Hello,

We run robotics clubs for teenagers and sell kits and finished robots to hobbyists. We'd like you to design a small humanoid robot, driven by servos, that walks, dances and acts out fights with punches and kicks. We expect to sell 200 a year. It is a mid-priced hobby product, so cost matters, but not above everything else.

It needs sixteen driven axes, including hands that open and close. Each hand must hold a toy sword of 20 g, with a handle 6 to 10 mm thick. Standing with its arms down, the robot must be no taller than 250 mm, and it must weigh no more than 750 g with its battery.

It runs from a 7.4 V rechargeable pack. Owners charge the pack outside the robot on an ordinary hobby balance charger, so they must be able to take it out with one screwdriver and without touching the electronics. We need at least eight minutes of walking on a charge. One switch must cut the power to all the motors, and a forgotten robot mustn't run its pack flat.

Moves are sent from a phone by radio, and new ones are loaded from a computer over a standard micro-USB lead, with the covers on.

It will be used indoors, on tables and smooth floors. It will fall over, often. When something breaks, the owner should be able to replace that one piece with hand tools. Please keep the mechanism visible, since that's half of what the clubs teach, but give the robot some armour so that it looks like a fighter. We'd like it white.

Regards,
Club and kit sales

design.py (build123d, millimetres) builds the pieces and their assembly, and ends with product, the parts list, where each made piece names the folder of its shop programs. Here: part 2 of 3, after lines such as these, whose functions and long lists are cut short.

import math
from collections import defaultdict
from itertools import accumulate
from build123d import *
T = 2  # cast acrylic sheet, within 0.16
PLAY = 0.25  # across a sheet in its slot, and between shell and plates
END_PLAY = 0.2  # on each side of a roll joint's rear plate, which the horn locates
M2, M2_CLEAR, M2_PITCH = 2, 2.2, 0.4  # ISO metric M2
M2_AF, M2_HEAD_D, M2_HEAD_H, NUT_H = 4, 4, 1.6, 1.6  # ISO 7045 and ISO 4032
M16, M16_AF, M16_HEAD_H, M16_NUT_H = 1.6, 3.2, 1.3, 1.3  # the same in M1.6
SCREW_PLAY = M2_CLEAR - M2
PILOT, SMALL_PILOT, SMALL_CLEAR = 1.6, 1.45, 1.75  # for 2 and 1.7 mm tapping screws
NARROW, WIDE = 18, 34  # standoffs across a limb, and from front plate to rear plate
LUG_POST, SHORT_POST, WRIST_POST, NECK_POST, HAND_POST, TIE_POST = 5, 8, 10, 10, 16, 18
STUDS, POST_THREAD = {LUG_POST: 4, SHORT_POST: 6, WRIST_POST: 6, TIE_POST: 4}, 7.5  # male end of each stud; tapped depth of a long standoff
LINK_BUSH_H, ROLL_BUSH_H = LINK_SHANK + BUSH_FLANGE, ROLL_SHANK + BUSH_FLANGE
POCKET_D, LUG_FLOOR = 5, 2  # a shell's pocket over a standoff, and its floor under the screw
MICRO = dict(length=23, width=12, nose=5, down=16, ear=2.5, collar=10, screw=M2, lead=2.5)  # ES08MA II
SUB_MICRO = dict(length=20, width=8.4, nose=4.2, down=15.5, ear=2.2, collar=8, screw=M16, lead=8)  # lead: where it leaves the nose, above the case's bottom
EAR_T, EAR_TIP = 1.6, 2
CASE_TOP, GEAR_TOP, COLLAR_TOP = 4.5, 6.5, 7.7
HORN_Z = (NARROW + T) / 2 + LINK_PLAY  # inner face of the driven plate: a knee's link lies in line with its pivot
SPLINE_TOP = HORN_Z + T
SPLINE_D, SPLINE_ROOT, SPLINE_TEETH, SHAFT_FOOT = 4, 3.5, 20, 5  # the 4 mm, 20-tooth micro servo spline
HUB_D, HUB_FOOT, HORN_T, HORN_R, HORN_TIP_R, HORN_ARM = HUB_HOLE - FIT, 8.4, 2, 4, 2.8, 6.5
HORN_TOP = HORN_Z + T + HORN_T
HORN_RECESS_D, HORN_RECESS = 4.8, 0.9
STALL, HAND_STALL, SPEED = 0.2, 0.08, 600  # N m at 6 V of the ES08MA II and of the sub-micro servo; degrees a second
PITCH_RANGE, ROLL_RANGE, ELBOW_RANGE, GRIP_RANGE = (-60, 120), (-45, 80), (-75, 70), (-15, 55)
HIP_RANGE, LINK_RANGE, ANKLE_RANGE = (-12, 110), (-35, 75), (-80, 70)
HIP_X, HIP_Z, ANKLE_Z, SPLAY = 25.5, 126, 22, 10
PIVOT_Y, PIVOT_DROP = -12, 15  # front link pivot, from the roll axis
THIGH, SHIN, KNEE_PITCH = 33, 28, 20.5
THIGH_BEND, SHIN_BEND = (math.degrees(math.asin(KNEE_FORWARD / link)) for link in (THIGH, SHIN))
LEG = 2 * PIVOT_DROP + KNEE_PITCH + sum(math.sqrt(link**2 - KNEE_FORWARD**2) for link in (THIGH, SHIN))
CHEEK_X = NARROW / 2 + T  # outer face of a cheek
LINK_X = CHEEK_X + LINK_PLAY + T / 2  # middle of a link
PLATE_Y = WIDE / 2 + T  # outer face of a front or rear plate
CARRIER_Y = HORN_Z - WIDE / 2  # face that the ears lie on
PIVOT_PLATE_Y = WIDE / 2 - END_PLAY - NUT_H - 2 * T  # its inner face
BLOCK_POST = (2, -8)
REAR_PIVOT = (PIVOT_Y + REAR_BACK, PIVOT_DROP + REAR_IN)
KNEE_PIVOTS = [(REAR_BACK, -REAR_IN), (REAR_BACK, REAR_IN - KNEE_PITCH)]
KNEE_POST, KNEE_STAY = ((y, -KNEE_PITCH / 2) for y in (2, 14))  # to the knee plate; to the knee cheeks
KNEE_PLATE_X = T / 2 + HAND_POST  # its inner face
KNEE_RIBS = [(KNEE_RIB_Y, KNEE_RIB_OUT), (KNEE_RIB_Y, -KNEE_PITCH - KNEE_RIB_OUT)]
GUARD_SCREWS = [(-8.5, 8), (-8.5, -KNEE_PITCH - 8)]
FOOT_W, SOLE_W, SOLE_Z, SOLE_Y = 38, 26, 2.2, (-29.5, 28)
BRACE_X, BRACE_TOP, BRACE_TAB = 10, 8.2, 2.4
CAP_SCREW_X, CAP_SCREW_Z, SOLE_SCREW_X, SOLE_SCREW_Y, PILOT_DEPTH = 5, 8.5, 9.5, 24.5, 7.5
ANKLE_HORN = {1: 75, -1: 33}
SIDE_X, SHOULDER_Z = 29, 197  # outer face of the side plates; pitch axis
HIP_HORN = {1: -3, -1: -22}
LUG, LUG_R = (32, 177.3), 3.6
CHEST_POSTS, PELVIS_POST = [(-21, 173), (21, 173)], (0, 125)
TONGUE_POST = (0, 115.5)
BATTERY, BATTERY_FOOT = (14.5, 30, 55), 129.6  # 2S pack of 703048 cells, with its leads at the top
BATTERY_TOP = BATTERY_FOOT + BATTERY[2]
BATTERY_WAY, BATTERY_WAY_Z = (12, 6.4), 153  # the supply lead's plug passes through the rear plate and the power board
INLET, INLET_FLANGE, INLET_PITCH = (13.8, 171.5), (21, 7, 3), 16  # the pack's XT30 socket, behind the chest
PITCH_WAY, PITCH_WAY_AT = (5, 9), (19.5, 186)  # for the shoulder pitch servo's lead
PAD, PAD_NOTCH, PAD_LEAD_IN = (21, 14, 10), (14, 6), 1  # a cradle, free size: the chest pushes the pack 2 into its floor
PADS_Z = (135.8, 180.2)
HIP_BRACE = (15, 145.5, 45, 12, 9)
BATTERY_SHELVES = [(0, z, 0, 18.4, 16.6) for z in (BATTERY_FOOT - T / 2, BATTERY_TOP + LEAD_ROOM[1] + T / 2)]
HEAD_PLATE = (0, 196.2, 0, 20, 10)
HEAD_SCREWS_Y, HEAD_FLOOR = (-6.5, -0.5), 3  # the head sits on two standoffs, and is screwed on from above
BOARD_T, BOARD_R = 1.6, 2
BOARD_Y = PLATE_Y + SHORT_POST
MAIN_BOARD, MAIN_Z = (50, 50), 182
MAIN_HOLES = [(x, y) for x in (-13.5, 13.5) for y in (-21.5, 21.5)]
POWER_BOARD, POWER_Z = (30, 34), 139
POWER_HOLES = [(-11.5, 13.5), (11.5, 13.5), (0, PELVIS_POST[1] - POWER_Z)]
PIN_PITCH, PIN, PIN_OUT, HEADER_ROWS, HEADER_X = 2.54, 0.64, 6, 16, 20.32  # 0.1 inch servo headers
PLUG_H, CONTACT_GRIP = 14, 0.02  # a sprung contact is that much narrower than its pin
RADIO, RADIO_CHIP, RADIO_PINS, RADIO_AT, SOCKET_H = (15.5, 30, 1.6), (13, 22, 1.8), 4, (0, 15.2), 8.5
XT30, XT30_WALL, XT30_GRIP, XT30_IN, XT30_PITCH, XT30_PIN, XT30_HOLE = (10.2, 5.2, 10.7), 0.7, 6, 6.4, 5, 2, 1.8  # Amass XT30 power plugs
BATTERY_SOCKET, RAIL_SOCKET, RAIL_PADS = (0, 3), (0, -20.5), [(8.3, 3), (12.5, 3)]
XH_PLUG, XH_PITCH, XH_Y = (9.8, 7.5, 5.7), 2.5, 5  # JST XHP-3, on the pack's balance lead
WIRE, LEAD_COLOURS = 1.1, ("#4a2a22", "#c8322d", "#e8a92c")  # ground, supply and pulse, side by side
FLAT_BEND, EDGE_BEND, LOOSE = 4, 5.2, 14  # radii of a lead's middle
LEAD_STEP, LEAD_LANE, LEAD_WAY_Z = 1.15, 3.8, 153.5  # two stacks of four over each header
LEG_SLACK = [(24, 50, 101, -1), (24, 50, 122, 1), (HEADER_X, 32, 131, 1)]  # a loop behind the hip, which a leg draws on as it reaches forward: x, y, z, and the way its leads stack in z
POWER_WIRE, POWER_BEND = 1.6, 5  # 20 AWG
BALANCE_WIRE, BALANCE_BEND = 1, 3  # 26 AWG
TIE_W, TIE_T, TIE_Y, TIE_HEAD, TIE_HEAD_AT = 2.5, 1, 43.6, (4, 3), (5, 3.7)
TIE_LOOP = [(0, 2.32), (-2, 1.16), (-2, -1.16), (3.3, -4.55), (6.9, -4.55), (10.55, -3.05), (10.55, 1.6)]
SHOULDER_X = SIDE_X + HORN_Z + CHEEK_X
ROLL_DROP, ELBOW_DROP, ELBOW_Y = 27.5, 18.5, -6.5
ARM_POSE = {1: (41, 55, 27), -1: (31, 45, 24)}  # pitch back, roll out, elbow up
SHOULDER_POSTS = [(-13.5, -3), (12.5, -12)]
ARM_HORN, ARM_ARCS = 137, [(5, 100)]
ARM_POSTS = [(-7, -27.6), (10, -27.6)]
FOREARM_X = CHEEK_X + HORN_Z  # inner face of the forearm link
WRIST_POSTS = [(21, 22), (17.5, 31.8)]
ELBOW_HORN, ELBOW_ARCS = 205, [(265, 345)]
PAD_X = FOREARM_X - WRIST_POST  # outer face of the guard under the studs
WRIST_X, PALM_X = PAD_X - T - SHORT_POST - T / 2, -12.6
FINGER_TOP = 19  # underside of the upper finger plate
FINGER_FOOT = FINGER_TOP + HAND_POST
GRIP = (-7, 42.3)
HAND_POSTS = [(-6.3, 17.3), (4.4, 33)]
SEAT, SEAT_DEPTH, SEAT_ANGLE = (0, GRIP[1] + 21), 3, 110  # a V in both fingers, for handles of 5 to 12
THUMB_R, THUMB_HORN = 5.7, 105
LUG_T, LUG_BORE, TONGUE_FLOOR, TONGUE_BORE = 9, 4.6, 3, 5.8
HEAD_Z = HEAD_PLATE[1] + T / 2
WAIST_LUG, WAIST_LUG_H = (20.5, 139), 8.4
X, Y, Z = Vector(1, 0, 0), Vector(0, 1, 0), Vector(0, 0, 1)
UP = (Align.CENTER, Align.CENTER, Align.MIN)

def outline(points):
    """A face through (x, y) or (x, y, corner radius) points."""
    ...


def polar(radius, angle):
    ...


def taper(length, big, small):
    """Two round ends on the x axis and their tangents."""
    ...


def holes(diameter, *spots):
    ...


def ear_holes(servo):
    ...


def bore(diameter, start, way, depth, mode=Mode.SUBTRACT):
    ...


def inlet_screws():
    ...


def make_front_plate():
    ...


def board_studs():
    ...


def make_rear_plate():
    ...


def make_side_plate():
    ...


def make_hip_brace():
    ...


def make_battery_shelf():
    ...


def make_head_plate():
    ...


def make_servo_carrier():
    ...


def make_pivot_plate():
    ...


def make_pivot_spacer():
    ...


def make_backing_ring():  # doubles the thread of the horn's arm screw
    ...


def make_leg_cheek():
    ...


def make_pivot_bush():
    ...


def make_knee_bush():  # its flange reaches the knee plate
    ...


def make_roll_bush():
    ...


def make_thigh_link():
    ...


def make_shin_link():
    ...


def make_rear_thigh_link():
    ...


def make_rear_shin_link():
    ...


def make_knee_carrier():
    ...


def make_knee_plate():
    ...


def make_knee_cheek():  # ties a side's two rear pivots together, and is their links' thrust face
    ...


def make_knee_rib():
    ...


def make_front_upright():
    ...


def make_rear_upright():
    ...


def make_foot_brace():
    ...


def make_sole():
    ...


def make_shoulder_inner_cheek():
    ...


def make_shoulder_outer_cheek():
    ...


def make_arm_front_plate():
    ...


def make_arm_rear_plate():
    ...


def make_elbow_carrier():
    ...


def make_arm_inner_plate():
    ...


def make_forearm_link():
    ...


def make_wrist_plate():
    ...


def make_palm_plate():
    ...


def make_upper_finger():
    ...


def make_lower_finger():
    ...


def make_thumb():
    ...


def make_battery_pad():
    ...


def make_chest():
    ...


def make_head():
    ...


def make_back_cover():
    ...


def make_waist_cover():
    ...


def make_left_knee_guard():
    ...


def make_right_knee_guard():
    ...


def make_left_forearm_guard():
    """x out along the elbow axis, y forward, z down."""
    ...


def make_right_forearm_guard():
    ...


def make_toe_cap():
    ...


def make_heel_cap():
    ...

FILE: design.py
# ================================================================ circuit boards, bare
def bare_board(size, mounts, socket, notch=None):
    with BuildPart() as board:
        with BuildSketch():
            RectangleRounded(*size, BOARD_R)
            if notch:
                with Locations((0, size[1] / 2)):
                    RectangleRounded(notch[0], 2 * notch[1], 1, mode=Mode.SUBTRACT)
            holes(M2_CLEAR, *mounts)
            with Locations(socket), GridLocations(XT30_PITCH, 0, 2, 1):
                Circle(XT30_HOLE / 2, mode=Mode.SUBTRACT)
        extrude(amount=BOARD_T)
    return board.part


def make_main_board():
    return bare_board(MAIN_BOARD, MAIN_HOLES, RAIL_SOCKET)


def make_power_board():
    return bare_board(POWER_BOARD, POWER_HOLES, BATTERY_SOCKET, BATTERY_WAY)


# ================================================================ bought parts
def servo_case(servo):
    length, width, nose, down = (servo[k] for k in ("length", "width", "nose", "down"))
    middle = nose - length / 2
    with BuildPart() as case:
        with BuildSketch(Plane.XY.offset(-down)):
            with Locations((middle, 0)):
                RectangleRounded(length, width, 0.8)
        extrude(amount=down + CASE_TOP)
        with BuildSketch(Plane.XY.offset(4 - down), Plane.XY.offset(-2.5)):  # seams of floor and lid
            with Locations((middle, 0)):
                Rectangle(length + 1, width + 1)
                Rectangle(length - 0.6, width - 0.6, mode=Mode.SUBTRACT)
        extrude(amount=0.3, mode=Mode.SUBTRACT)
        with BuildSketch():
            with Locations((middle, 0)):
                RectangleRounded(length + 2 * (servo["ear"] + EAR_TIP), width, 2)
            holes(servo["screw"] + SCREW_PLAY / 2, *[(x, 0) for x in ear_holes(servo)])
        extrude(amount=EAR_T)
        bore(servo["collar"] - 0.2, (0, 0, CASE_TOP), Z, COLLAR_TOP - CASE_TOP, Mode.ADD)
        bore(servo["collar"] / 2, (-servo["collar"] * 0.6, 0, CASE_TOP), Z, GEAR_TOP - CASE_TOP, Mode.ADD)
        with Locations((nose - length + 4.5, 0, CASE_TOP)):
            Box(6, width - 2.5, 0.4, mode=Mode.SUBTRACT)  # seat of the label
        bore(SPLINE_D + 0.1, (0, 0, SHAFT_FOOT), Z, COLLAR_TOP - SHAFT_FOOT)
    return case.part


def make_servo_case():
    return servo_case(MICRO)


def make_hand_servo_case():
    return servo_case(SUB_MICRO)


def spline(grow):
    return outline([tuple(polar((SPLINE_ROOT if k % 2 else SPLINE_D) / 2 + grow, 180 * k / SPLINE_TEETH))[:2] for k in range(2 * SPLINE_TEETH)])


def make_servo_output():
    with BuildPart() as output:
        bore(SPLINE_D, (0, 0, SHAFT_FOOT), Z, COLLAR_TOP + 0.2 - SHAFT_FOOT, Mode.ADD)
        extrude(Plane.XY.offset(COLLAR_TOP) * spline(-0.02), SPLINE_TOP - COLLAR_TOP, Z)
        bore(M2, (0, 0, SPLINE_TOP), -Z, SPLINE_TOP - COLLAR_TOP)
    return output.part


def make_horn():
    with BuildPart() as horn:
        bore(HUB_D, (0, 0, HUB_FOOT), Z, HORN_TOP - HUB_FOOT, Mode.ADD)
        chamfer(horn.edges().sort_by(Axis.Z)[0], 0.3)
        extrude(Plane.XY.offset(HORN_TOP - HORN_T) * taper(HORN_ARM, HORN_R, HORN_TIP_R), HORN_T, Z)
        extrude(Plane.XY.offset(HUB_FOOT) * spline(0), SPLINE_TOP - HUB_FOOT, Z, mode=Mode.SUBTRACT)
        bore(M2_CLEAR, (0, 0, HORN_TOP), -Z, HORN_T)
        bore(HORN_RECESS_D, (0, 0, HORN_TOP), -Z, HORN_RECESS)
        bore(SMALL_CLEAR, (HORN_ARM, 0, HORN_TOP), -Z, HORN_T)
    return horn.part


def make_screw(length, d=M2, head=(M2_HEAD_D, M2_HEAD_H), point=(0.24, 0.75)):
    """Pan head with a cross recess; point: its length, and its tip as a share of d."""
    r, h = head[0] / 2, head[1]
    with BuildPart() as screw:
        with BuildSketch(Plane.XZ):
            add(outline([(0, -length), (point[1] * d / 2, -length), (d / 2, point[0] - length), (d / 2, 0), (r, 0), (r, 0.5 * h), (0.62 * r, h), (0, h)]))
        revolve(axis=Axis.Z)
        with Locations((0, 0, h)), PolarLocations(0, 2, angular_range=180):
            Box(r * 1.05, 0.45, h, mode=Mode.SUBTRACT)
    return screw.part


def make_tapping_screw(d, length):
    return make_screw(length, d, (1.9 * d, 0.83 * d), (0.8 * d, 0.2))


def make_standoff(length, stud=0):
    with BuildPart() as post:
        with BuildSketch():
            RegularPolygon(M2_AF / 2, 6, major_radius=False, rotation=30)
        extrude(amount=length)
        for thread in post_threads(length, stud):
            bore(M2, thread["from"], Z * (thread["to"][2] - thread["from"][2]), abs(thread["to"][2] - thread["from"][2]), Mode.ADD if thread["male"] else Mode.SUBTRACT)
    return post.part


def post_threads(length, stud=0):
    depth = min(POST_THREAD, length - 1.5 if stud else length / 2)
    spans = [(bool(stud), 0, -stud if stud else depth), (False, length, length - depth)]
    return [{"male": male, "d": M2, "pitch": M2_PITCH, "from": [0, 0, a], "to": [0, 0, b]} for male, a, b in spans]


def make_nut():
    return make_standoff(NUT_H)


def make_small_nut():
    with BuildPart() as nut:
        with BuildSketch():
            RegularPolygon(M16_AF / 2, 6, major_radius=False, rotation=30)
            Circle(M16 / 2, mode=Mode.SUBTRACT)
        extrude(amount=M16_NUT_H)
    return nut.part


def make_cable_tie():  # drawn tight round its post and one side's eight leads
    with BuildPart() as tie:
        with BuildSketch():
            add(outline(TIE_LOOP))
            offset(amount=TIE_T)
            with Locations(TIE_HEAD_AT):
                Rectangle(*TIE_HEAD)
            add(outline(TIE_LOOP), mode=Mode.SUBTRACT)
        extrude(amount=TIE_W)
    return tie.part


def make_battery():
    with BuildPart() as pack:
        Box(*BATTERY)
        fillet(pack.edges().filter_by(Axis.Z), 2)
    return pack.part


def make_balance_plug():  # lies on the pack's top; two ribs key it
    with BuildPart() as plug:
        Box(XH_PLUG[0], XH_PLUG[1], XH_PLUG[2] - 1, align=UP)
        with GridLocations(2 * XH_PITCH, 0, 2, 1):
            Box(1, XH_PLUG[1], XH_PLUG[2], align=UP)
        with Locations((0, XH_PLUG[1] / 2, BALANCE_BEND)), GridLocations(XH_PITCH, 0, 3, 1):
            Box(1, XH_PLUG[1], 1, mode=Mode.SUBTRACT)
    return plug.part


def make_servo_header():
    with BuildPart() as header:
        Box(3 * PIN_PITCH, HEADER_ROWS * PIN_PITCH, PIN_PITCH, align=UP)
        with Locations((0, 0, PIN_PITCH)), GridLocations(PIN_PITCH, PIN_PITCH, 3, HEADER_ROWS):
            Box(PIN, PIN, PIN_OUT, align=UP)
    return header.part


def make_servo_plug():  # JR type: two bevelled edges key it
    with BuildPart() as plug:
        Box(3 * PIN_PITCH + 0.2, PIN_PITCH - 0.1, PLUG_H, align=UP)
        chamfer(plug.edges().filter_by(Axis.Z).group_by(Axis.Y)[-1], 0.6)
        with GridLocations(PIN_PITCH, 0, 3, 1):
            Box(PIN - CONTACT_GRIP, PIN, PIN_OUT + 1, align=UP, mode=Mode.SUBTRACT)
    return plug.part


def make_power_socket():  # XT30 for a board: a shroud, keyed by two bevels
    with BuildPart() as socket:
        extrude(xt30_section(0), XT30[2], Z)
        extrude(Plane.XY.offset(XT30[2]) * xt30_section(XT30_WALL), XT30_IN, -Z, mode=Mode.SUBTRACT)
        with Locations((0, 0, XT30[2] - XT30_IN)), GridLocations(XT30_PITCH, 0, 2, 1):
            Cylinder(XT30_PIN / 2, XT30_IN - 1, align=UP)
    return socket.part


def make_battery_socket():  # XT30 for a panel, with two tapped ears
    with BuildPart() as socket:
        with BuildSketch(Plane.XY.offset(XT30[2] - T)):
            RectangleRounded(*INLET_FLANGE[:2], 2)
            add(xt30_section(0), mode=Mode.SUBTRACT)
            holes(M2, (INLET_PITCH / 2, 0), (-INLET_PITCH / 2, 0))
        extrude(amount=-INLET_FLANGE[2])
        add(make_power_socket())
    return socket.part


def make_power_plug():
    with BuildPart() as plug:
        extrude(xt30_section(0), XT30_GRIP, Z)
        extrude(xt30_section(XT30_WALL), XT30_IN - PLAY, -Z)
        with GridLocations(XT30_PITCH, 0, 2, 1):
            Cylinder((XT30_PIN - CONTACT_GRIP) / 2, XT30_IN, align=(Align.CENTER, Align.CENTER, Align.MAX), mode=Mode.SUBTRACT)
    return plug.part


def xt30_section(inset):
    x, y, bevel = XT30[0] / 2 - inset, XT30[1] / 2 - inset, 1.4 - inset / 2
    return outline([(-x, -y), (x - bevel, -y), (x, bevel - y), (x, y - bevel), (x - bevel, y), (-x, y)])


def make_radio_socket():
    with BuildPart() as socket:
        Box(RADIO_PINS * PIN_PITCH, PIN_PITCH, SOCKET_H, align=UP)
        with Locations((0, 0, SOCKET_H - PIN_OUT - 1)), GridLocations(PIN_PITCH, 0, RADIO_PINS, 1):
            Box(PIN - CONTACT_GRIP, PIN, PIN_OUT + 1, align=UP, mode=Mode.SUBTRACT)
    return socket.part


def make_radio_board():
    with BuildPart() as radio:
        Box(RADIO_PINS * PIN_PITCH, PIN_PITCH, PIN_PITCH, align=UP)
        with GridLocations(PIN_PITCH, 0, RADIO_PINS, 1):
            Box(PIN, PIN, PIN_OUT, align=(Align.CENTER, Align.CENTER, Align.MAX))
        with Locations((0, 2 - RADIO[1] / 2, PIN_PITCH)):
            Box(*RADIO, align=UP)
            with Locations((0, -3, RADIO[2])):
                Box(*RADIO_CHIP, align=UP)
    return radio.part


# ================================================================ placing
PLACES, BODIES, JOINS, JOINTS, LOOPS, DRIVES, TOOLS = defaultdict(list), defaultdict(list), [], [], [], [], []
FRAMES, SERVOS = {}, {}
SIDES = {1: "left", -1: "right"}


class Frame:
    """Coordinates that move with a body. Limbs are laid out on the left (+x); side -1 mirrors them."""

    def __init__(self, body, place, side=1):
        self.body, self.place, self.side = body, place, side

    def then(self, move, body=None):
        frame = Frame(f"{SIDES[self.side]} {body}" if body else self.body, self.place * move, self.side)
        FRAMES.setdefault(frame.body, frame)
        return frame

    def point(self, at):
        p = (self.place * Pos(Vector(at))).position
        return Vector(self.side * p.X, p.Y, p.Z)

    def way(self, along):
        return self.point(along) - self.point((0, 0, 0))

    def part(self, name, at, z, x=None, body=None):
        """A copy with its origin at `at` and its z axis along z."""
        x = x if x is not None else (Y if abs(z.X) > 0.9 else X)
        PLACES[name].append(Plane(origin=self.point(at), x_dir=self.way(x), z_dir=self.way(z)).location)
        BODIES[body or self.body].append(copy := f"{name}-{len(PLACES[name])}")
        return copy

    def plate(self, name, at, x, y, body=None, thick=T):
        """A flat piece with its middle plane through `at`; on the other side the same piece is turned over."""
        z = x.cross(y) * self.side
        return self.part(name, Vector(at) - z * (thick / 2), z, x, body)

    def put(self, way, *copies, travel=25):
        return {"put": list(copies), "from": listed(self.way(way)), "travel": travel}

    def fit(self, name, way, *spots, x=None, body=None, travel=15):
        """Screws, nuts, bushes or standoffs, each brought along its own axis."""
        return self.put(way, *[self.part(name, at, way, x, body) for at in spots], travel=travel)

    def group(self, name, steps, way, travel=40):
        name = f"{SIDES[self.side]} {name}"
        return [{"group": name, "steps": steps}, self.put(way, "@" + name, travel=travel)]

    def hinge(self, name, on, at, axis, limits, arm_first=False):
        """arm_first: the hand hangs beside hip and knee, so the arm swings forward before this joint runs through its range."""
        name = f"{SIDES[self.side]} {name}"
        JOINTS.append({"name": name, "type": "hinge", "on": on.body, "moves": self.body, "at": listed(self.point(at)), "axis": listed(self.way(axis) * self.side), "range": [round(v, 1) for v in limits]})
        if arm_first:
            JOINTS[-1]["after"] = {f"{SIDES[self.side]} shoulder pitch": ARM_POSE[self.side][0] + 90}
        return name


def listed(vector):
    return [round(v, 5) for v in vector]


def less(limits, posed):
    return [limit - posed for limit in limits]


def first(*copies):
    return {"put": list(copies)}


class Servo:
    """A servo on frame's body, with its ears at `at`. Output, backing ring and horn belong to the driven body."""

    def __init__(self, frame, at, out, nose, driven, arm, size=MICRO):
        self.frame, self.at, self.out, self.nose, self.driven, self.size = frame, Vector(at), out, nose, driven, size
        turn = frame.place.inverse() * driven.place
        self.arm = (turn * Pos(arm.normalized())).position - turn.position
        kind = "Servo" if size is MICRO else "Hand servo"
        self.unit = [frame.part(f"{kind} case", at, out, nose), frame.part(f"{kind} output", at, out, self.arm, driven.body)]

    def mount(self):
        ears = lambda height: [self.at + self.nose * x + self.out * height for x in ear_holes(self.size)]
        screw, nut = ("Screw M2x6", "Nut") if self.size is MICRO else ("Screw M1.6x6", "Nut M1.6")
        return [self.frame.put(self.out, *self.unit, travel=30), self.frame.fit(screw, self.out, *ears(EAR_T)), self.frame.fit(nut, -self.out, *ears(-T), x=self.nose, travel=20)]

    def horn(self, ring=True):
        """On the bench, before the driven plate goes on: the hub centres plate and ring, and the arm's screw goes into both."""
        f, body = self.frame, self.driven.body
        steps = [f.put(self.out, f.part("Horn", self.at, self.out, self.arm, body), travel=10)]
        if ring:
            steps += [f.put(-self.out, f.plate("Backing ring", self.at + self.out * (HORN_Z - T / 2), self.arm, self.out.cross(self.arm), body), travel=10)]
        return [*steps, f.fit("Tapping screw 1.7x7", self.out, self.at + self.out * HORN_TOP + self.arm * HORN_ARM, x=self.arm, body=body, travel=30)]

    def centre_screw(self):
        return self.frame.fit("Screw M2x4", self.out, self.at + self.out * (HORN_TOP - HORN_RECESS), x=self.arm, body=self.driven.body, travel=30)

    def drives(self, joint):
        SERVOS[joint] = self
        stall = STALL if self.size is MICRO else HAND_STALL
        DRIVES.append({"joint": joint, "by": self.unit, "rated": round(stall / 3, 3), "peak": stall, "speed": SPEED, "brake": False})


def roll_block(f, name, driven, arm, cheeks, cheek_at, posts, pivots=(), early=(), early_screw="Nylon screw M2x8"):
    """A roll servo between two cheeks, with a stud behind it in line with its output; the stud's first nut locks it before the servo is in the way. The servo's tail points along f's z.
    early: steps on the first cheek, while the block is open."""
    servo = Servo(f, (0, CARRIER_Y, 0), -Y, -Z, driven, arm)
    carrier = [first(f.plate("Servo carrier", (0, CARRIER_Y + T / 2, 0), X, Z)), *servo.mount()]
    pivot = [first(f.plate("Pivot plate", (0, PIVOT_PLATE_Y + T / 2, 0), X, Z)), f.fit("Screw M2x12", -Y, (0, PIVOT_PLATE_Y, 0)),
             f.put(Y, f.plate("Pivot spacer", (0, PIVOT_PLATE_Y + 1.5 * T, 0), X, Z)), f.fit("Nut", Y, (0, PIVOT_PLATE_Y + 2 * T, 0))]
    spots = lambda x, among: [(x, y, cheek_at + z) for y, z in among]
    steps = [first(f.plate(cheeks[0], (T / 2 - CHEEK_X, 0, cheek_at), Y, Z)),
             f.fit(f"Standoff {NARROW}", X, *spots(-NARROW / 2, [*posts, *pivots]), travel=25), f.fit(early_screw, -X, *spots(-CHEEK_X, posts)), *early,
             *f.group(f"{name} carrier", carrier, X), *f.group(f"{name} pivot", pivot, X),
             f.put(X, f.plate(cheeks[1], (CHEEK_X - T / 2, 0, cheek_at), Y, Z)), f.fit("Nylon screw M2x8", X, *spots(CHEEK_X, posts))]
    return servo, steps


def rear_bearing(f):
    """Bush and nut on a roll block's stud, through the rear plate."""
    y = WIDE / 2 - END_PLAY
    return [f.fit("Roll bush", Y, (0, y, 0)), f.fit("Nut", Y, (0, y + ROLL_BUSH_H, 0))]


def link_pivot(f, way, at, screw):
    """Bush and screw through a link, on the side `way`."""
    return [f.fit("Pivot bush", X * way, (way * CHEEK_X, *at)), f.fit(screw, X * way, (way * (CHEEK_X + LINK_BUSH_H), *at))]


def build_knee(knee, servos):
    """Steps before and after the rear links. Three posts and two cheeks make a box of the rear pivots, and the knee plate carries their outer ends."""
    at = lambda x, spots: [(x, *p) for p in spots]
    posts = [*KNEE_PIVOTS, KNEE_STAY]
    box = [first(knee.plate("Knee carrier", (0, 0, 0), Y, Z)), *servos[0].mount(), *servos[1].mount(),
           knee.fit(f"Standoff {HAND_POST}", X, (T / 2, *KNEE_POST), travel=25), knee.fit("Nylon screw M2x8", -X, (-T / 2, *KNEE_POST)),
           knee.fit(f"Stud {SHORT_POST}", X, *at(T / 2, posts), travel=25), knee.fit(f"Nylon standoff {SHORT_POST}", -X, *at(-T / 2, posts))]
    for way in (1, -1):
        box += [knee.put(X * way, knee.plate("Knee cheek", (way * (CHEEK_X - T / 2), 0, 0), Y, Z)), knee.fit("Nylon screw M2x5", X * way, (way * CHEEK_X, *KNEE_STAY))]
    lid = [knee.fit("Knee bush", X, *at(CHEEK_X, KNEE_PIVOTS)), knee.put(X, *[knee.plate("Knee rib", p, Y, X) for p in at(T / 2 + HAND_POST / 2, KNEE_RIBS)]),
           knee.put(X, knee.plate("Knee plate", (KNEE_PLATE_X + T / 2, 0, 0), Y, Z)), knee.fit("Nylon screw M2x8", X, (KNEE_PLATE_X + T, *KNEE_POST)),
           knee.fit("Screw M2x14", X, *at(KNEE_PLATE_X + T, KNEE_PIVOTS), travel=20),
           knee.put(-Y, knee.part(f"{SIDES[knee.side].title()} knee guard", (0, 0, 0), Z, X * knee.side), travel=30),
           knee.fit("Tapping screw 2x8", -X, *at(-T / 2, GUARD_SCREWS))]
    return box, lid


def build_foot(foot, ankle, servo):
    def end(way, upright, cap, horn=()):
        return [first(foot.plate(upright, (0, way * (WIDE + T) / 2, 0), X, Z)), *horn, foot.put(Y * way, foot.part(cap, (0, 0, 0), Z, X * foot.side)),
                foot.fit("Tapping screw 2x8", Y * -way, *[(x, way * WIDE / 2, CAP_SCREW_Z) for x in (CAP_SCREW_X, -CAP_SCREW_X)])]

    return [*foot.group("toe", end(-1, "Front upright", "Toe cap", servo.horn()), -Y), servo.centre_screw(),
            foot.put(Y, *[foot.plate("Foot brace", (x, 0, 0), Y, Z) for x in (BRACE_X, -BRACE_X)], travel=45),
            *foot.group("heel", end(1, "Rear upright", "Heel cap"), Y), *rear_bearing(ankle),
            foot.put(-Z, foot.plate("Sole", (0, 0, SOLE_Z + T / 2), X, Y)),
            foot.fit("Tapping screw 2x8", -Z, *[(x, y, SOLE_Z) for x in (SOLE_SCREW_X, -SOLE_SCREW_X) for y in (SOLE_SCREW_Y, -SOLE_SCREW_Y)])]

def build_leg(torso):
    """Hip block, two parallelograms with the knee between them, ankle block and foot."""
    hip = torso.then(Pos(HIP_X, 0, HIP_Z) * Rot(0, -SPLAY, 0), "hip")
    thigh = hip.then(Pos(0, PIVOT_Y, -PIVOT_DROP) * Rot(-THIGH_BEND, 0, 0) * Pos(0, 0, -THIGH), "thigh")
    knee = thigh.then(Rot(THIGH_BEND, 0, 0), "knee")
    shin = knee.then(Pos(0, 0, -KNEE_PITCH) * Rot(SHIN_BEND, 0, 0), "shin")
    ankle = shin.then(Pos(0, 0, -SHIN) * Rot(-SHIN_BEND, 0, 0) * Pos(0, -PIVOT_Y, -PIVOT_DROP), "ankle")
    foot = ankle.then(Rot(0, SPLAY, 0) * Pos(0, 0, -ANKLE_Z), "foot")
    hip_block = hip.then(Rot(0, 180, 0))  # the ankle block, upside down
    upright = lambda angle: Vector(polar(1, angle).X, 0, polar(1, angle).Y)
    hip_arm = upright(HIP_HORN[torso.side] if torso.side > 0 else 180 - HIP_HORN[torso.side])
    thigh_servo = Servo(knee, (-T / 2, 0, 0), -X, -Y, thigh, -Z)
    shin_servo = Servo(knee, (-T / 2, 0, -KNEE_PITCH), -X, -Y, shin, Z)
    thigh_range, shin_range = less(LINK_RANGE, THIGH_BEND), less(LINK_RANGE, SHIN_BEND)
    box, lid = build_knee(knee, [thigh_servo, shin_servo])

    roll_servos, rear_steps, front_steps, bars = [], [], [], []
    for name, link, way, servo, end, roll, knee_at, bend, limits in (
            ("thigh", thigh, 1, thigh_servo, hip, (hip_block, "hip", torso, hip_arm), KNEE_PIVOTS[0], -THIGH_BEND, thigh_range),
            ("shin", shin, -1, shin_servo, ankle, (ankle, "ankle", foot, upright(ANKLE_HORN[torso.side])), KNEE_PIVOTS[1], SHIN_BEND, shin_range)):
        front, rear = (PIVOT_Y, -way * PIVOT_DROP), (REAR_PIVOT[0], -way * REAR_PIVOT[1])
        hung = {}
        for face, x in (("inner", -1), ("outer", 1)):
            bar = knee.then(Pos(x * LINK_X, *knee_at) * Rot(bend, 0, 0), f"{face} rear {name} link")
            bars.append((bar, f"{face} rear {name} pivot", X * -way, limits))
            LOOPS.append({"between": [bar.body, end.body], "at": listed(end.point((x * LINK_X, *rear))), "axis": listed(end.way(X))})
            hung[x] = [bar.put(X * x, bar.plate(f"Rear {name} link", (0, 0, 0), Z * way, Y)), *link_pivot(end, x, rear, "Nylon screw M2x10")]
        roll_servo, block_steps = roll_block(*roll, ["Leg cheek"] * 2, 0, [BLOCK_POST], [REAR_PIVOT], hung[way])  # the first cheek's link goes on early: its screw holds the pivot's standoff
        roll_servos.append(roll_servo)
        rear_steps += [*end.group(f"{name} block", block_steps, Y, 60), *hung[-way], *link_pivot(knee, -1, knee_at, "Nylon screw M2x8")]
        driven = [first(link.plate(f"{name.title()} link", (-LINK_X, 0, 0), Z * way, Y)), *servo.horn()]
        bush, screw = link_pivot(end, -1, front, "Nylon screw M2x8")
        front_steps += [*link.group(f"{name} drive", driven, -X), servo.centre_screw(), bush, end.put(-Y, end.part("Nut", (-NARROW / 2, *front), X)), screw]

    hip_servo, ankle_servo = roll_servos
    hip_servo.drives(hip.hinge("hip roll", torso, (0, 0, 0), -Y, less(HIP_RANGE, SPLAY), arm_first=True))
    thigh.hinge("hip pivot", hip, (0, 0, THIGH), -X, thigh_range)
    thigh_servo.drives(knee.hinge("thigh pitch", thigh, (0, 0, 0), X, thigh_range, arm_first=True))
    shin_servo.drives(shin.hinge("shin pitch", knee, (0, 0, 0), X, shin_range))
    ankle.hinge("ankle pivot", shin, (0, PIVOT_Y, PIVOT_DROP), -X, shin_range)
    ankle_servo.drives(foot.hinge("ankle roll", ankle, (0, 0, ANKLE_Z), Y, less(ANKLE_RANGE, SPLAY)))
    for bar, name, axis, limits in bars:
        bar.hinge(name, knee, (0, 0, 0), axis, limits)
    return hip, hip_servo, [*box, *rear_steps, *lid, *front_steps, *build_foot(foot, ankle, ankle_servo)]


def build_hand(fore, thumb, servo):
    """fore: x out along the elbow axis, -y forward, -z down."""
    wrist = lambda x: [(x, -ahead, -down) for ahead, down in WRIST_POSTS]
    posts = lambda down: [(x, -ahead, -down) for x, ahead in HAND_POSTS]
    wall = [first(fore.plate("Wrist plate", (WRIST_X, 0, 0), -Y, -Z)), fore.fit(f"Standoff {SHORT_POST}", X, *wrist(WRIST_X + T / 2)), fore.fit("Screw M2x5", -X, *wrist(WRIST_X - T / 2))]
    lower, upper = (thumb.plate("Thumb", (0, 0, HORN_Z + z), X, -Y) for z in (-T / 2, T / 2))
    horn, screw = servo.horn(ring=False)
    return [first(fore.plate("Lower finger", (0, 0, -FINGER_FOOT - T / 2), X, -Y)), *servo.mount(),
            *thumb.group("thumb plates", [first(upper), horn, thumb.put(-Z, lower), screw], Z), servo.centre_screw(),
            fore.fit(f"Standoff {HAND_POST}", Z, *posts(FINGER_FOOT), travel=25), fore.fit("Nylon screw M2x8", -Z, *posts(FINGER_FOOT + T)),
            *fore.group("wrist", wall, Z), fore.put(Z, fore.plate("Palm plate", (PALM_X, 0, 0), -Y, -Z)),
            fore.put(Z, fore.plate("Upper finger", (0, 0, T / 2 - FINGER_TOP), X, -Y)), fore.fit("Nylon screw M2x8", Z, *posts(FINGER_TOP - T)),
            fore.put(Z, fore.part(f"{SIDES[fore.side].title()} forearm guard", (0, 0, 0), -Z, X * fore.side), travel=35),
            fore.fit(f"Stud {WRIST_POST}", X, *wrist(PAD_X))], wrist(FOREARM_X + T)


def build_arm(torso):
    """Shoulder box, upper arm, forearm and thumb."""
    pitch, roll, bend = ARM_POSE[torso.side]
    shoulder = torso.then(Pos(SHOULDER_X, 0, SHOULDER_Z) * Rot(pitch, 0, 0) * Pos(0, 0, -ROLL_DROP), "shoulder")
    upper = shoulder.then(Rot(0, -roll, 0), "upper arm")
    fore = upper.then(Pos(0, ELBOW_Y, -ELBOW_DROP) * Rot(-bend, 0, 0), "forearm")
    thumb = fore.then(Pos(GRIP[0], -GRIP[1], -FINGER_FOOT), "thumb")
    pitch_servo = Servo(torso, (SIDE_X, 0, SHOULDER_Z), X, Z, shoulder, Y)
    arm = polar(1, ARM_HORN)
    roll_servo, box = roll_block(shoulder, "shoulder", upper, Vector(arm.X, 0, arm.Y), ["Shoulder inner cheek", "Shoulder outer cheek"], ROLL_DROP, SHOULDER_POSTS, early_screw="Screw M2x6")
    box[1:1] = pitch_servo.horn()
    elbow_servo = Servo(upper, (CHEEK_X, ELBOW_Y, -ELBOW_DROP), X, -Y, fore, Vector(0, -polar(1, ELBOW_HORN).X, -polar(1, ELBOW_HORN).Y))
    grip_servo = Servo(fore, (GRIP[0], -GRIP[1], -FINGER_FOOT), Z, -Y, thumb, polar(1, -THUMB_HORN), SUB_MICRO)

    pitch_servo.drives(shoulder.hinge("shoulder pitch", torso, (0, 0, ROLL_DROP), -X, less(PITCH_RANGE, -pitch)))
    roll_servo.drives(upper.hinge("shoulder roll", shoulder, (0, 0, 0), -Y, less(ROLL_RANGE, roll), arm_first=True))
    elbow_servo.drives(fore.hinge("elbow", upper, (0, 0, 0), -X, less(ELBOW_RANGE, bend), arm_first=True))
    grip_servo.drives(thumb.hinge("grip", fore, (0, 0, 0), -Z, GRIP_RANGE))
    TOOLS.append({"on": f"Lower finger-{len(TOOLS) + 1}", "at": listed(fore.point((GRIP[0], -SEAT[1], -FINGER_TOP - HAND_POST / 2))), "payload_kg": 0.02})

    hand, wrist = build_hand(fore, thumb, grip_servo)
    posts = lambda x: [(x, *p) for p in ARM_POSTS]
    carrier = [first(upper.plate("Elbow carrier", (CHEEK_X - T / 2, 0, 0), Y, Z)), *elbow_servo.mount(),
               upper.fit(f"Standoff {NARROW}", -X, *posts(NARROW / 2), travel=25), upper.fit("Nylon screw M2x8", X, *posts(CHEEK_X))]
    steps = [*box, *upper.group("roll drive", [first(upper.plate("Arm front plate", (0, -(WIDE + T) / 2, 0), X, Z)), *roll_servo.horn()], -Y), roll_servo.centre_screw(),
             upper.put(Y, upper.plate("Arm rear plate", (0, (WIDE + T) / 2, 0), X, Z)), *rear_bearing(shoulder),
             *upper.group("elbow", carrier, X), upper.put(-X, upper.plate("Arm inner plate", (T / 2 - CHEEK_X, 0, 0), Y, Z)), upper.fit("Nylon screw M2x8", -X, *posts(-CHEEK_X))]
    link = [first(fore.plate("Forearm link", (FOREARM_X + T / 2, 0, 0), -Y, -Z)), *elbow_servo.horn()]
    forearm = [*hand, *fore.group("elbow drive", link, X), fore.fit("Nylon screw M2x8", X, *wrist)]
    steps += [*fore.group("forearm", forearm, X, 50), elbow_servo.centre_screw()]
    return pitch_servo, [*torso.group("arm", steps, X, 60), pitch_servo.centre_screw()]


def build_robot():
    """Places every copy, and gives the order of assembly."""
    lift = Pos(0, 0, ANKLE_Z + LEG * math.cos(math.radians(SPLAY)) - HIP_Z)
    torso, right = (Frame("torso", lift, side) for side in SIDES)
    FRAMES["torso"] = torso
    at = lambda y, spots: [(x, y, z) for x, z in spots]
    lugs, waist_lugs = ([(x, z), (-x, z)] for x, z in (LUG, WAIST_LUG))

    def cross(f, name, sizes):
        x, z, slant = sizes[:3]
        return f.plate(name, (x, 0, z), Vector(polar(1, slant).X, 0, polar(1, slant).Y), Y)

    def cover_studs(way, spots):
        """Locked to the plate for good, so that a cover comes off with one screwdriver."""
        return [torso.fit(f"Stud {LUG_POST}", Y * way, *at(way * PLATE_Y, spots)), torso.fit("Nut", Y * -way, *at(way * WIDE / 2, spots))]

    rear = torso.plate("Rear plate", (0, (WIDE + T) / 2, 0), X, Z)
    studs = [*board_studs()[0], *board_studs()[1]]
    pads = [torso.plate("Battery pad", (0, WIDE / 2, z), X, -Y, thick=PAD[2]) for z in PADS_Z]
    JOINS.extend([pad, rear, "glue"] for pad in pads)  # by double-sided tape
    tie_posts = board_studs()[1][:2]  # the power board's upper fixings also anchor the leads; its lower stud holds the pelvis post
    order = [first(rear), torso.fit(f"Stud {SHORT_POST}", Y, *at(PLATE_Y, studs)), torso.fit("Nut", -Y, *at(WIDE / 2, studs[:-1])), *cover_studs(1, [*lugs, *waist_lugs]), torso.put(-Y, *pads),
             torso.fit(f"Standoff {WIDE}", -Y, *at(WIDE / 2, [*CHEST_POSTS, PELVIS_POST, TONGUE_POST]), travel=40), torso.fit("Nylon screw M2x8", Y, *at(PLATE_Y, [*CHEST_POSTS, TONGUE_POST])),
             torso.put(-Y, *[cross(torso, "Battery shelf", sizes) for sizes in BATTERY_SHELVES], travel=45)]
    neck = lambda z: [(0, y, HEAD_Z + z) for y in HEAD_SCREWS_Y]
    seat = [first(cross(torso, "Head plate", HEAD_PLATE)), torso.fit(f"Standoff {NECK_POST}", Z, *neck(0)), torso.fit("Screw M2x6", -Z, *neck(-T))]
    order += [{"group": "neck", "steps": seat}, torso.put(-Y, "@neck", travel=45)]
    inlet = torso.part("Battery socket", (INLET[0], XT30[2] - PLATE_Y, INLET[1]), -Y, Z)
    front = [first(torso.plate("Front plate", (0, -(WIDE + T) / 2, 0), X, Z)), *cover_studs(-1, lugs), torso.put(Y, inlet), torso.fit("Screw M2x5", -Y, *at(-PLATE_Y, inlet_screws()))]
    hip_screws, arms = [], []
    for f in (torso, right):
        pitch_servo, arm = build_arm(f)
        hip, hip_servo, leg = build_leg(f)
        order += [f.put(-Y, cross(f, "Hip brace", HIP_BRACE), travel=45), *f.group("side", [first(f.plate("Side plate", (SIDE_X - T / 2, 0, 0), Y, Z)), *pitch_servo.mount()], -Y, 45),
                  *f.group("leg", leg, -Y, 60), *rear_bearing(hip)]
        front += hip_servo.horn()
        hip_screws.append(hip_servo.centre_screw())
        arms += arm
    order += [{"group": "front", "steps": front}, torso.put(-Y, "@front"), torso.fit("Nylon screw M2x8", -Y, *at(-PLATE_Y, [*CHEST_POSTS, PELVIS_POST])), *hip_screws, *arms]

    board_top = BOARD_Y + BOARD_T
    on_board = lambda name, spot, z, up=0, x=-X: torso.part(name, (-spot[0], board_top + up, z + spot[1]), Y, x)
    main, power = on_board("Main board", (0, 0), MAIN_Z, -BOARD_T), on_board("Power board", (0, 0), POWER_Z, -BOARD_T)
    headers = [on_board("Servo header", (-side * HEADER_X, 0), MAIN_Z) for side in SIDES]
    sockets = [on_board("Power socket", RAIL_SOCKET, MAIN_Z, 0, X), on_board("Radio socket", RADIO_AT, MAIN_Z), on_board("Power socket", BATTERY_SOCKET, POWER_Z)]
    mates = [on_board("Power plug", RAIL_SOCKET, MAIN_Z, XT30[2], X), on_board("Radio board", RADIO_AT, MAIN_Z, SOCKET_H), on_board("Power plug", BATTERY_SOCKET, POWER_Z, XT30[2])]
    JOINS.extend([copy, board, "solder"] for copy, board in zip([*headers, *sockets], [main] * 4 + [power]))
    JOINS.extend([mate, socket, "press"] for mate, socket in zip(mates, sockets))  # these hold by sprung contacts, and come off by hand
    order += [{"group": "controller", "steps": [first(main), torso.put(Y, *headers, *sockets[:2])]}, torso.put(Y, "@controller"),
              {"group": "supply", "steps": [first(power), torso.put(Y, sockets[2])]}, torso.put(Y, "@supply"),
              torso.fit("Screw M2x6", Y, *at(board_top, [spot for spot in studs if spot not in tie_posts]))]
    for header, f in zip(headers, (torso, right)):
        plugs = [torso.part("Servo plug", (f.side * HEADER_X, board_top + PIN_PITCH, plug_z(k)), Y, -X) for k in range(HEADER_ROWS // 2)]
        x, z = tie_posts[0]
        post, tie = f.part(f"Stud {TIE_POST}", (x, board_top, z), Y), f.plate("Cable tie", (x, TIE_Y, z), X, Z, thick=TIE_W)
        JOINS.extend([*([plug, header, "press"] for plug in plugs), [tie, post, "tie"]])  # plugs hold by their sprung contacts, and come off by hand
        order += [torso.put(Y, post), torso.put(Y, *plugs), {"put": [tie], "in_place": "tied"}]
    pack = [torso.part("Battery", (0, BATTERY[1] / 2 - PLATE_Y, BATTERY_FOOT + BATTERY[2] / 2), Z), torso.part("Balance plug", (0, XH_Y, BATTERY_TOP), Z)]
    pack_plug = torso.part("Power plug", (INLET[0], -PLATE_Y, INLET[1]), -Y, Z)
    JOINS.append([pack_plug, inlet, "press"])
    lug_y = PLATE_Y + LUG_POST + LUG_FLOOR
    return [*order, torso.put(Y, *mates), torso.put(Y, torso.part("Waist cover", (0, 0, 0), Z), travel=40), torso.put(Y, torso.part("Back cover", (0, 0, 0), Z), travel=40),
            torso.fit("Nylon screw M2x5", Y, *at(lug_y, [*lugs, *waist_lugs]), travel=35),
            torso.put(Z, torso.part("Head", (0, 0, 0), Z)), torso.fit("Nylon screw M2x8", Z, *neck(NECK_POST + HEAD_FLOOR), travel=25),
            torso.put(-Y, *pack, travel=40), torso.put(-Y, pack_plug), torso.put(-Y, torso.part("Chest", (0, 0, 0), Z)),
            torso.fit("Nylon screw M2x5", -Y, *at(-lug_y, lugs)), torso.fit("Nylon screw M2x10", -Y, *at(-PLATE_Y - TONGUE_FLOOR, [TONGUE_POST]), travel=30)]


def plug_z(k):
    """Every second channel of a header is used."""
    return MAIN_Z + (2 * k - (HEADER_ROWS - 1) / 2) * PIN_PITCH


# ================================================================ leads
def stations(corners):
    """Body, point and direction along a line through (frame, point, radius) corners, rounded to these radii where there is room."""
    points = [frame.point(at) for frame, at, _ in corners]
    legs = [b - a for a, b in zip(points, points[1:])]
    half_turns = [0, *(math.tan(math.radians(a.get_angle(b)) / 2) for a, b in zip(legs, legs[1:])), 0]
    least = [turn * (EDGE_BEND if radius == LOOSE else radius) for turn, (_, _, radius) in zip(half_turns, corners)]
    spare = [(leg.length - a - b) / 2 for leg, a, b in zip(legs, least, least[1:])]
    found = [(corners[0][0].body, points[0], legs[0].normalized())]
    for k, (frame, _, radius) in enumerate(corners[1:-1], 1):
        reach = min(radius * half_turns[k], least[k] + min(spare[k - 1], spare[k]))
        into, out = legs[k - 1].normalized(), legs[k].normalized()
        rise = reach * (math.hypot(1, half_turns[k]) - 1) / half_turns[k]
        apex = [(points[k] + (out - into).normalized() * rise, (into + out).normalized())] * (half_turns[k] > 0.4)
        for at, way in ((points[k] - into * reach, into), *apex, (points[k] + out * reach, out)):
            if min((at - found[-1][1]).length, (at - points[-1]).length) > 0.6:
                found.append((frame.body, at, way))
    return [*found, (corners[-1][0].body, points[-1], legs[-1].normalized())]


def cable(d, colour, line):
    return {"d": d, "finish": f"{colour} plastic", "through": [[body, listed(at), listed(way)] for body, at, way in line]}


def carried(across_first, line):
    """The width of a flat lead at each station, carried along without twist."""
    widths = [across_first]
    for (_, _, before), (_, _, way) in zip(line, line[1:]):
        widths.append((widths[-1] - (before + way) * (widths[-1].dot(way) / (1 + before.dot(way)))).normalized())
    return widths


def servo_lead(servo, channel, corners, torso):
    """Three wires from a servo's nose along the corners, in at the back cover and up to the channel's plug."""
    f, (lane, level) = servo.frame, divmod(channel, 4)
    root = servo.at + servo.nose * servo.size["nose"] + servo.out * (servo.size["lead"] - servo.size["down"])
    top, z = BOARD_Y + BOARD_T + PIN_PITCH + PLUG_H, plug_z(channel)
    x, y = HEADER_X - lane * LEAD_LANE, top + FLAT_BEND + level * LEAD_STEP
    ahead = (f, root + servo.nose * corners[0], corners[0])
    tail = [(torso, (x, y, lead_z(channel)), FLAT_BEND), *[(torso, (x, y, z - 11), LOOSE)] * lane, (torso, (HEADER_X, y, z), FLAT_BEND), (torso, (HEADER_X, top, z), 0)]
    line = stations([(f, root, 0), ahead, *corners[1:], *tail])
    widths = carried(f.way(servo.out), line)
    twist = widths[-1].get_signed_angle(X, line[-1][2])
    twist = (twist + 90) % 180 - 90
    run = [0, *accumulate((b[1] - a[1]).length for a, b in zip(line, line[1:]))]
    shares = [min(max((s / run[-1] - 0.15) / 0.3, 0), 1) for s in run]  # it twists where it hangs free
    widths = [w.rotate(Axis((0, 0, 0), way), twist * share) for w, (_, _, way), share in zip(widths, line, shares)]
    outward = math.copysign(1, widths[-1].X * torso.side)
    return [cable(WIRE, colour, [(body, at + w * (WIRE * outward * (1 - k)), way) for (body, at, way), w in zip(line, widths)]) for k, colour in enumerate(LEAD_COLOURS)]


def lead_z(channel):
    """Height at which a lead runs in under the main board."""
    return LEAD_WAY_Z - sum(divmod(channel, 4)) * LEAD_STEP


def side_leads(side):
    """The eight leads of one side, in the order of their channels. Each list starts with the radius of the bend at the servo."""
    name = SIDES[side]
    torso = Frame("torso", FRAMES["torso"].place, side)
    hip, knee, ankle, shoulder, upper, fore = (FRAMES[f"{name} {body}"] for body in ("hip", "knee", "ankle", "shoulder", "upper arm", "forearm"))
    loose = lambda frame, *spots: [(frame, at, LOOSE) for at in spots]
    tight = lambda frame, *spots: [(frame, at, EDGE_BEND) for at in spots]
    behind_hip = lambda k: [*loose(torso, *[(x, y + k * LEAD_STEP, z + way * k * LEAD_STEP) for x, y, z, way in LEG_SLACK]), (torso, (HEADER_X, 34.8 + k * LEAD_STEP, lead_z(k)), FLAT_BEND)]
    armpit = lambda k: tight(torso, (33, 27, lead_z(k)), (HEADER_X - LEAD_LANE, 30.5, lead_z(k)))
    slack = lambda x, top, y, k: [*loose(torso, (x + 6, 53, 155), (x, 53, top), (x, y, top)), *tight(torso, (x, y, lead_z(k))), armpit(k)[1]]  # lets the arm rise
    deep, clear = MICRO["down"] - MICRO["lead"], MICRO["nose"] + FLAT_BEND  # a lead's depth under the ears; its first bend, from the output
    roll_y, knee_x, grip_z = CARRIER_Y + deep, deep - T / 2, SUB_MICRO["lead"] - SUB_MICRO["down"] - FINGER_FOOT
    routes = {
        "shoulder pitch": [FLAT_BEND, (torso, (SIDE_X - deep, 9.5, SHOULDER_Z + clear), FLAT_BEND), *tight(torso, (PITCH_WAY_AT[0], 11, PITCH_WAY_AT[1]), (PITCH_WAY_AT[0], 22.8, PITCH_WAY_AT[1]), (HEADER_X, 22.8, lead_z(0)))],
        "thigh pitch": [FLAT_BEND, *tight(knee, (knee_x, -clear, 17)), *loose(knee, (-7, 4, 14.5), (-4, 22, 15)), *loose(hip, (-4, 24, -33)), *behind_hip(1)],
        "shin pitch": [FLAT_BEND + LEAD_STEP, *loose(knee, (knee_x, -clear - LEAD_STEP, 40 if side > 0 else 18.5), (4, 4, 17)), *loose(hip, (4, 0, -30), (1, 27, -35)), *behind_hip(2)],
        "ankle roll": [FLAT_BEND, (ankle, (-2 * FLAT_BEND, roll_y, -clear), FLAT_BEND), *loose(ankle, (-8, roll_y, 27)), *loose(knee, (-6, 34, -22), (-6, 36, 4)), *loose(hip, (-6, 29, -36)), *behind_hip(3)],
        "shoulder roll": [FLAT_BEND, *loose(shoulder, (-14, roll_y, -clear)), *loose(upper, (-24, -16, -4), (-20, -32, -10), (0, -31, -16), (-1, -27, 4)), *loose(torso, (36, -4, 146), (33, 12, lead_z(4))), *armpit(4)],
        "elbow": [FLAT_BEND, *loose(upper, (CHEEK_X - deep, ELBOW_Y - clear, -36), (-17, -15, -34), (-20, -16, -16)), *loose(torso, (42, 26, 153)), *slack(31.5, 200, 30.5, 5)],
        "grip": [FLAT_BEND, (fore, (GRIP[0] - 2 * FLAT_BEND - 1, -GRIP[1] - SUB_MICRO["nose"] - FLAT_BEND, grip_z), FLAT_BEND), *loose(fore, (-15, -10, grip_z), (-20, 4, -16)), *loose(torso, (48, 32, 149)), *slack(35.5, 192, 34, 6)],
        "hip roll": [EDGE_BEND, *loose(hip, (1, 5, 17)), *loose(torso, (28, -8, 154), (37, 2, 149)), *armpit(7)],
    }
    return [wire for channel, (joint, corners) in enumerate(routes.items()) for wire in servo_lead(SERVOS[f"{name} {joint}"], channel, corners, torso)]


def power_leads():
    """Pack to the socket behind the chest, socket to power board, power board to main board, and the pack's balance lead."""
    torso, board_top = FRAMES["torso"], BOARD_Y + BOARD_T
    top, grip, behind = board_top + XT30[2] + XT30_GRIP, -PLATE_Y - XT30_GRIP, (BATTERY[1] - PLATE_Y + WIDE / 2) / 2
    wire = lambda d, colour, bend, *corners: cable(d, colour, stations([(torso, at, bend) for at in corners]))
    over = lambda start, end: [start, *((p[0], top + POWER_BEND, p[2]) for p in (start, end)), end]
    wires = []
    for colour, pad, way, root in (("#1c1c1c", RAIL_PADS[0], 1, 3.5), ("#c8322d", RAIL_PADS[1], -1, 1.5)):
        x, z, rise = way * XT30_PITCH / 2, INLET[1] + way * XT30_PITCH / 2, BATTERY_TOP + POWER_BEND
        for corners in ([(root, -13, BATTERY_TOP), (root, -13, rise), (root, -23.5, rise), (root, grip - POWER_BEND, z), (INLET[0], grip - POWER_BEND, z), (INLET[0], grip, z)],
                        [(INLET[0], XT30[2] - PLATE_Y, z), (INLET[0], behind, z), (-x, behind, z), *over((-x, behind, BATTERY_WAY_Z), (-x, top, POWER_Z + BATTERY_SOCKET[1]))],
                        over((-pad[0], board_top, POWER_Z + pad[1]), (x, top, MAIN_Z + RAIL_SOCKET[1]))):
            wires.append(wire(POWER_WIRE, colour, POWER_BEND, *corners))
    for colour, x in (("#1c1c1c", XH_PITCH), ("#e8e8e8", 0), ("#c8322d", -XH_PITCH)):
        rise = BATTERY_TOP + BALANCE_BEND
        wires.append(wire(BALANCE_WIRE, colour, BALANCE_BEND, (x, -9, BATTERY_TOP), (x, -9, rise), (x, XH_Y - XH_PLUG[1] / 2, rise)))
    return wires


def copies(name, piece):
    return [place * piece for place in PLACES[name]]


PLATES = ["Front plate", "Rear plate", "Side plate", "Hip brace", "Battery shelf", "Head plate", "Servo carrier", "Pivot plate", "Pivot spacer",
          "Backing ring", "Leg cheek", "Thigh link", "Shin link", "Rear thigh link", "Rear shin link", "Knee carrier", "Knee plate", "Knee cheek", "Knee rib", "Front upright", "Rear upright",
          "Foot brace", "Sole", "Shoulder inner cheek", "Shoulder outer cheek", "Arm front plate", "Arm rear plate", "Elbow carrier", "Arm inner plate", "Forearm link",
          "Wrist plate", "Palm plate", "Upper finger", "Lower finger", "Thumb"]
SHELL = ["Chest", "Head", "Back cover", "Waist cover", "Left knee guard", "Right knee guard", "Left forearm guard", "Right forearm guard", "Toe cap", "Heel cap"]

if __name__ == "__main__":
    order = build_robot()
    assembly = Compound(children=[
        *copies("Front plate", make_front_plate()),  # Front plate
        *copies("Rear plate", make_rear_plate()),  # Rear plate
        *copies("Side plate", make_side_plate()),  # Side plate
        *copies("Hip brace", make_hip_brace()),  # Hip brace
        *copies("Battery shelf", make_battery_shelf()),  # Battery shelf
        *copies("Head plate", make_head_plate()),  # Head plate
        *copies("Servo carrier", make_servo_carrier()),  # Servo carrier
        *copies("Pivot plate", make_pivot_plate()),  # Pivot plate
        *copies("Pivot spacer", make_pivot_spacer()),  # Pivot spacer
        *copies("Backing ring", make_backing_ring()),  # Backing ring
        *copies("Leg cheek", make_leg_cheek()),  # Leg cheek
        *copies("Thigh link", make_thigh_link()),  # Thigh link
        *copies("Shin link", make_shin_link()),  # Shin link
        *copies("Rear thigh link", make_rear_thigh_link()),  # Rear thigh link
        *copies("Rear shin link", make_rear_shin_link()),  # Rear shin link
        *copies("Knee carrier", make_knee_carrier()),  # Knee carrier
        *copies("Knee plate", make_knee_plate()),  # Knee plate
        *copies("Knee cheek", make_knee_cheek()),  # Knee cheek
        *copies("Knee rib", make_knee_rib()),  # Knee rib
        *copies("Front upright", make_front_upright()),  # Front upright
        *copies("Rear upright", make_rear_upright()),  # Rear upright
        *copies("Foot brace", make_foot_brace()),  # Foot brace
        *copies("Sole", make_sole()),  # Sole
        *copies("Shoulder inner cheek", make_shoulder_inner_cheek()),  # Shoulder inner cheek
        *copies("Shoulder outer cheek", make_shoulder_outer_cheek()),  # Shoulder outer cheek
        *copies("Arm front plate", make_arm_front_plate()),  # Arm front plate
        *copies("Arm rear plate", make_arm_rear_plate()),  # Arm rear plate
        *copies("Elbow carrier", make_elbow_carrier()),  # Elbow carrier
        *copies("Arm inner plate", make_arm_inner_plate()),  # Arm inner plate
        *copies("Forearm link", make_forearm_link()),  # Forearm link
        *copies("Wrist plate", make_wrist_plate()),  # Wrist plate
        *copies("Palm plate", make_palm_plate()),  # Palm plate
        *copies("Upper finger", make_upper_finger()),  # Upper finger
        *copies("Lower finger", make_lower_finger()),  # Lower finger
        *copies("Thumb", make_thumb()),  # Thumb
        *copies("Chest", make_chest()),  # Chest
        *copies("Head", make_head()),  # Head
        *copies("Back cover", make_back_cover()),  # Back cover
        *copies("Waist cover", make_waist_cover()),  # Waist cover
        *copies("Left knee guard", make_left_knee_guard()),  # Left knee guard
        *copies("Right knee guard", make_right_knee_guard()),  # Right knee guard
        *copies("Left forearm guard", make_left_forearm_guard()),  # Left forearm guard
        *copies("Right forearm guard", make_right_forearm_guard()),  # Right forearm guard
        *copies("Toe cap", make_toe_cap()),  # Toe cap
        *copies("Heel cap", make_heel_cap()),  # Heel cap
        *copies("Pivot bush", make_pivot_bush()),  # Pivot bush
        *copies("Knee bush", make_knee_bush()),  # Knee bush
        *copies("Roll bush", make_roll_bush()),  # Roll bush
        *copies("Battery pad", make_battery_pad()),  # Battery pad
        *copies("Main board", make_main_board()),  # Main board
        *copies("Power board", make_power_board()),  # Power board
        *copies("Servo case", make_servo_case()),  # Servo case
        *copies("Servo output", make_servo_output()),  # Servo output
        *copies("Hand servo case", make_hand_servo_case()),  # Hand servo case
        *copies("Hand servo output", make_servo_output()),  # Hand servo output
        *copies("Horn", make_horn()),  # Horn
        *copies("Battery", make_battery()),  # Battery
        *copies("Balance plug", make_balance_plug()),  # Balance plug
        *copies("Battery socket", make_battery_socket()),  # Battery socket
        *copies("Servo header", make_servo_header()),  # Servo header
        *copies("Servo plug", make_servo_plug()),  # Servo plug
        *copies("Power socket", make_power_socket()),  # Power socket
        *copies("Power plug", make_power_plug()),  # Power plug
        *copies("Radio socket", make_radio_socket()),  # Radio socket
        *copies("Radio board", make_radio_board()),  # Radio board
        *copies("Nut", make_nut()),  # Nut
        *copies("Standoff 8", make_standoff(SHORT_POST)),  # Standoff 8
        *copies("Nylon standoff 8", make_standoff(SHORT_POST)),  # Nylon standoff 8
        *copies("Standoff 10", make_standoff(NECK_POST)),  # Standoff 10
        *copies("Standoff 16", make_standoff(HAND_POST)),  # Standoff 16
        *copies("Standoff 18", make_standoff(NARROW)),  # Standoff 18
        *copies("Standoff 34", make_standoff(WIDE)),  # Standoff 34
        *copies("Stud 5", make_standoff(LUG_POST, STUDS[LUG_POST])),  # Stud 5
        *copies("Stud 8", make_standoff(SHORT_POST, STUDS[SHORT_POST])),  # Stud 8
        *copies("Stud 10", make_standoff(WRIST_POST, STUDS[WRIST_POST])),  # Stud 10
        *copies("Stud 18", make_standoff(TIE_POST, STUDS[TIE_POST])),  # Stud 18
        *copies("Cable tie", make_cable_tie()),  # Cable tie
        *copies("Nut M1.6", make_small_nut()),  # Nut M1.6
        *copies("Screw M1.6x6", make_screw(6, M16, (M16_AF, M16_HEAD_H), (0.19, 0.75))),  # Screw M1.6x6
        *copies("Screw M2x4", make_screw(4)),  # Screw M2x4
        *copies("Screw M2x5", make_screw(5)),  # Screw M2x5
        *copies("Screw M2x6", make_screw(6)),  # Screw M2x6
        *copies("Screw M2x12", make_screw(12)),  # Screw M2x12
        *copies("Screw M2x14", make_screw(14)),  # Screw M2x14
        *copies("Nylon screw M2x5", make_screw(5)),  # Nylon screw M2x5
        *copies("Nylon screw M2x8", make_screw(8)),  # Nylon screw M2x8
        *copies("Nylon screw M2x10", make_screw(10)),  # Nylon screw M2x10
        *copies("Tapping screw 2x8", make_tapping_screw(2, 8)),  # Tapping screw 2x8
        *copies("Tapping screw 1.7x7", make_tapping_screw(1.7, 7)),  # Tapping screw 1.7x7
    ])

    def made(name, material, finish):
        return {"folder": name.lower().replace(" ", "_"), "material": material, "finish": finish}

    def post(length, stud=0, brass=False):
        kind = f"male-female hexagon standoff M2 x {length} + {stud}" if stud else f"hexagon standoff M2 x {length}, female-female"
        name, material, finish, grams_a_mm = ("brass", "brass", "brass", 0.105) if brass else ("nylon", "pa66", NYLON, 0.014)
        return {"bought": f"{kind}, 4 across flats, {name}", "material": material, "finish": finish, "grams": round(grams_a_mm * length, 2), "threads": post_threads(length, stud)}

    NYLON = "#dfe8e2 plastic"
    SERVO, HAND_SERVO = f"hobby servo micro 12 g, ES08MA II, metal gears, 4.8 to 6 V, {STALL} N m", f"hobby servo sub-micro 5 g, 4.8 to 6 V, {HAND_STALL} N m"
    PACK = "lithium polymer battery pack 2S 7.4 V 850 mAh 25 C, with a protection board that watches each cell and its own thermistor, XT30 lead and JST XH balance lead"
    OUTPUT = {"material": "brass", "finish": "brass", "threads": [{"male": False, "d": M2, "pitch": M2_PITCH, "from": [0, 0, SPLINE_TOP], "to": [0, 0, COLLAR_TOP]}]}

    def arm(side, forward, out, bend, grip):
        """Joint values for an arm's angles from hanging straight."""
        pitch, roll, elbow = ARM_POSE[side]
        return {f"{SIDES[side]} {name}": value for name, value in (("shoulder pitch", pitch + forward), ("shoulder roll", out - roll), ("elbow", bend - elbow), ("grip", grip))}

    def leg(side, out=0, lift=0):
        return {f"{SIDES[side]} {name}": value for name, value in (("hip roll", out), ("thigh pitch", lift), ("shin pitch", 0.8 * lift), ("ankle roll", 0.7 * out))}

    def step_and_punch(side):
        return {"move": {**leg(side, lift=30), **leg(-side), **arm(-side, 90, 10, 0, 0), **arm(side, 35, 35, 60, 0)}, "seconds": 0.8}

    def side_kick(side):
        return {"move": {**leg(side, 30, 10), **leg(-side), **arm(side, 80, 75, 40, 40), **arm(-side, 60, 40, 60, 0)}, "seconds": 0.9}

    product = {
        "name": "Ai.Frame miniature humanoid robot",
        "yearly": 200,
        "pieces": {
            **{name: made(name, "acrylic", "#eef2fa plastic") for name in PLATES},
            **{name: made(name, "ABS", "#e6eee8 plastic") for name in SHELL},
            **{name: made(name, "acetal (POM)", "white plastic") for name in ("Pivot bush", "Knee bush", "Roll bush")},
            "Battery pad": made("Battery pad", "foam", "black foam"),
            "Main board": made("Main board", "FR4", "green"),
            "Power board": made("Power board", "FR4", "green"),
            "Servo case": {"bought": SERVO, "material": "pa6, glass-filled", "finish": "black plastic", "grams": 11.3},
            "Servo output": {"bought": SERVO, "grams": 0.7, **OUTPUT},
            "Hand servo case": {"bought": HAND_SERVO, "material": "pa6, glass-filled", "finish": "black plastic", "grams": 4.6},
            "Hand servo output": {"bought": HAND_SERVO, "grams": 0.4, **OUTPUT},
            "Horn": {"bought": "single-arm horn for a 4 mm 20-tooth spline", "material": "pa66", "finish": "black plastic", "grams": 0.4},
            "Battery": {"bought": PACK, "material": "foil pouch, lithium polymer", "finish": "blue plastic", "grams": 48},
            "Balance plug": {"bought": PACK, "material": "pa66", "finish": "white plastic", "grams": 0.3},
            "Battery socket": {"bought": "XT30 panel socket with two M2 ears, on a 20 AWG lead, 15 A", "material": "brass contacts in PA66", "finish": "yellow plastic", "grams": 1.6,
                               "threads": [{"male": False, "d": M2, "pitch": M2_PITCH, "from": [x, 0, XT30[2] - T], "to": [x, 0, XT30[2] - T - INLET_FLANGE[2]]} for x in (INLET_PITCH / 2, -INLET_PITCH / 2)]},
            "Servo header": {"bought": "pin header 3x16, 2.54 mm pitch, straight, 3 A a pin", "material": "brass pins in PBT", "finish": "black plastic", "grams": 3},
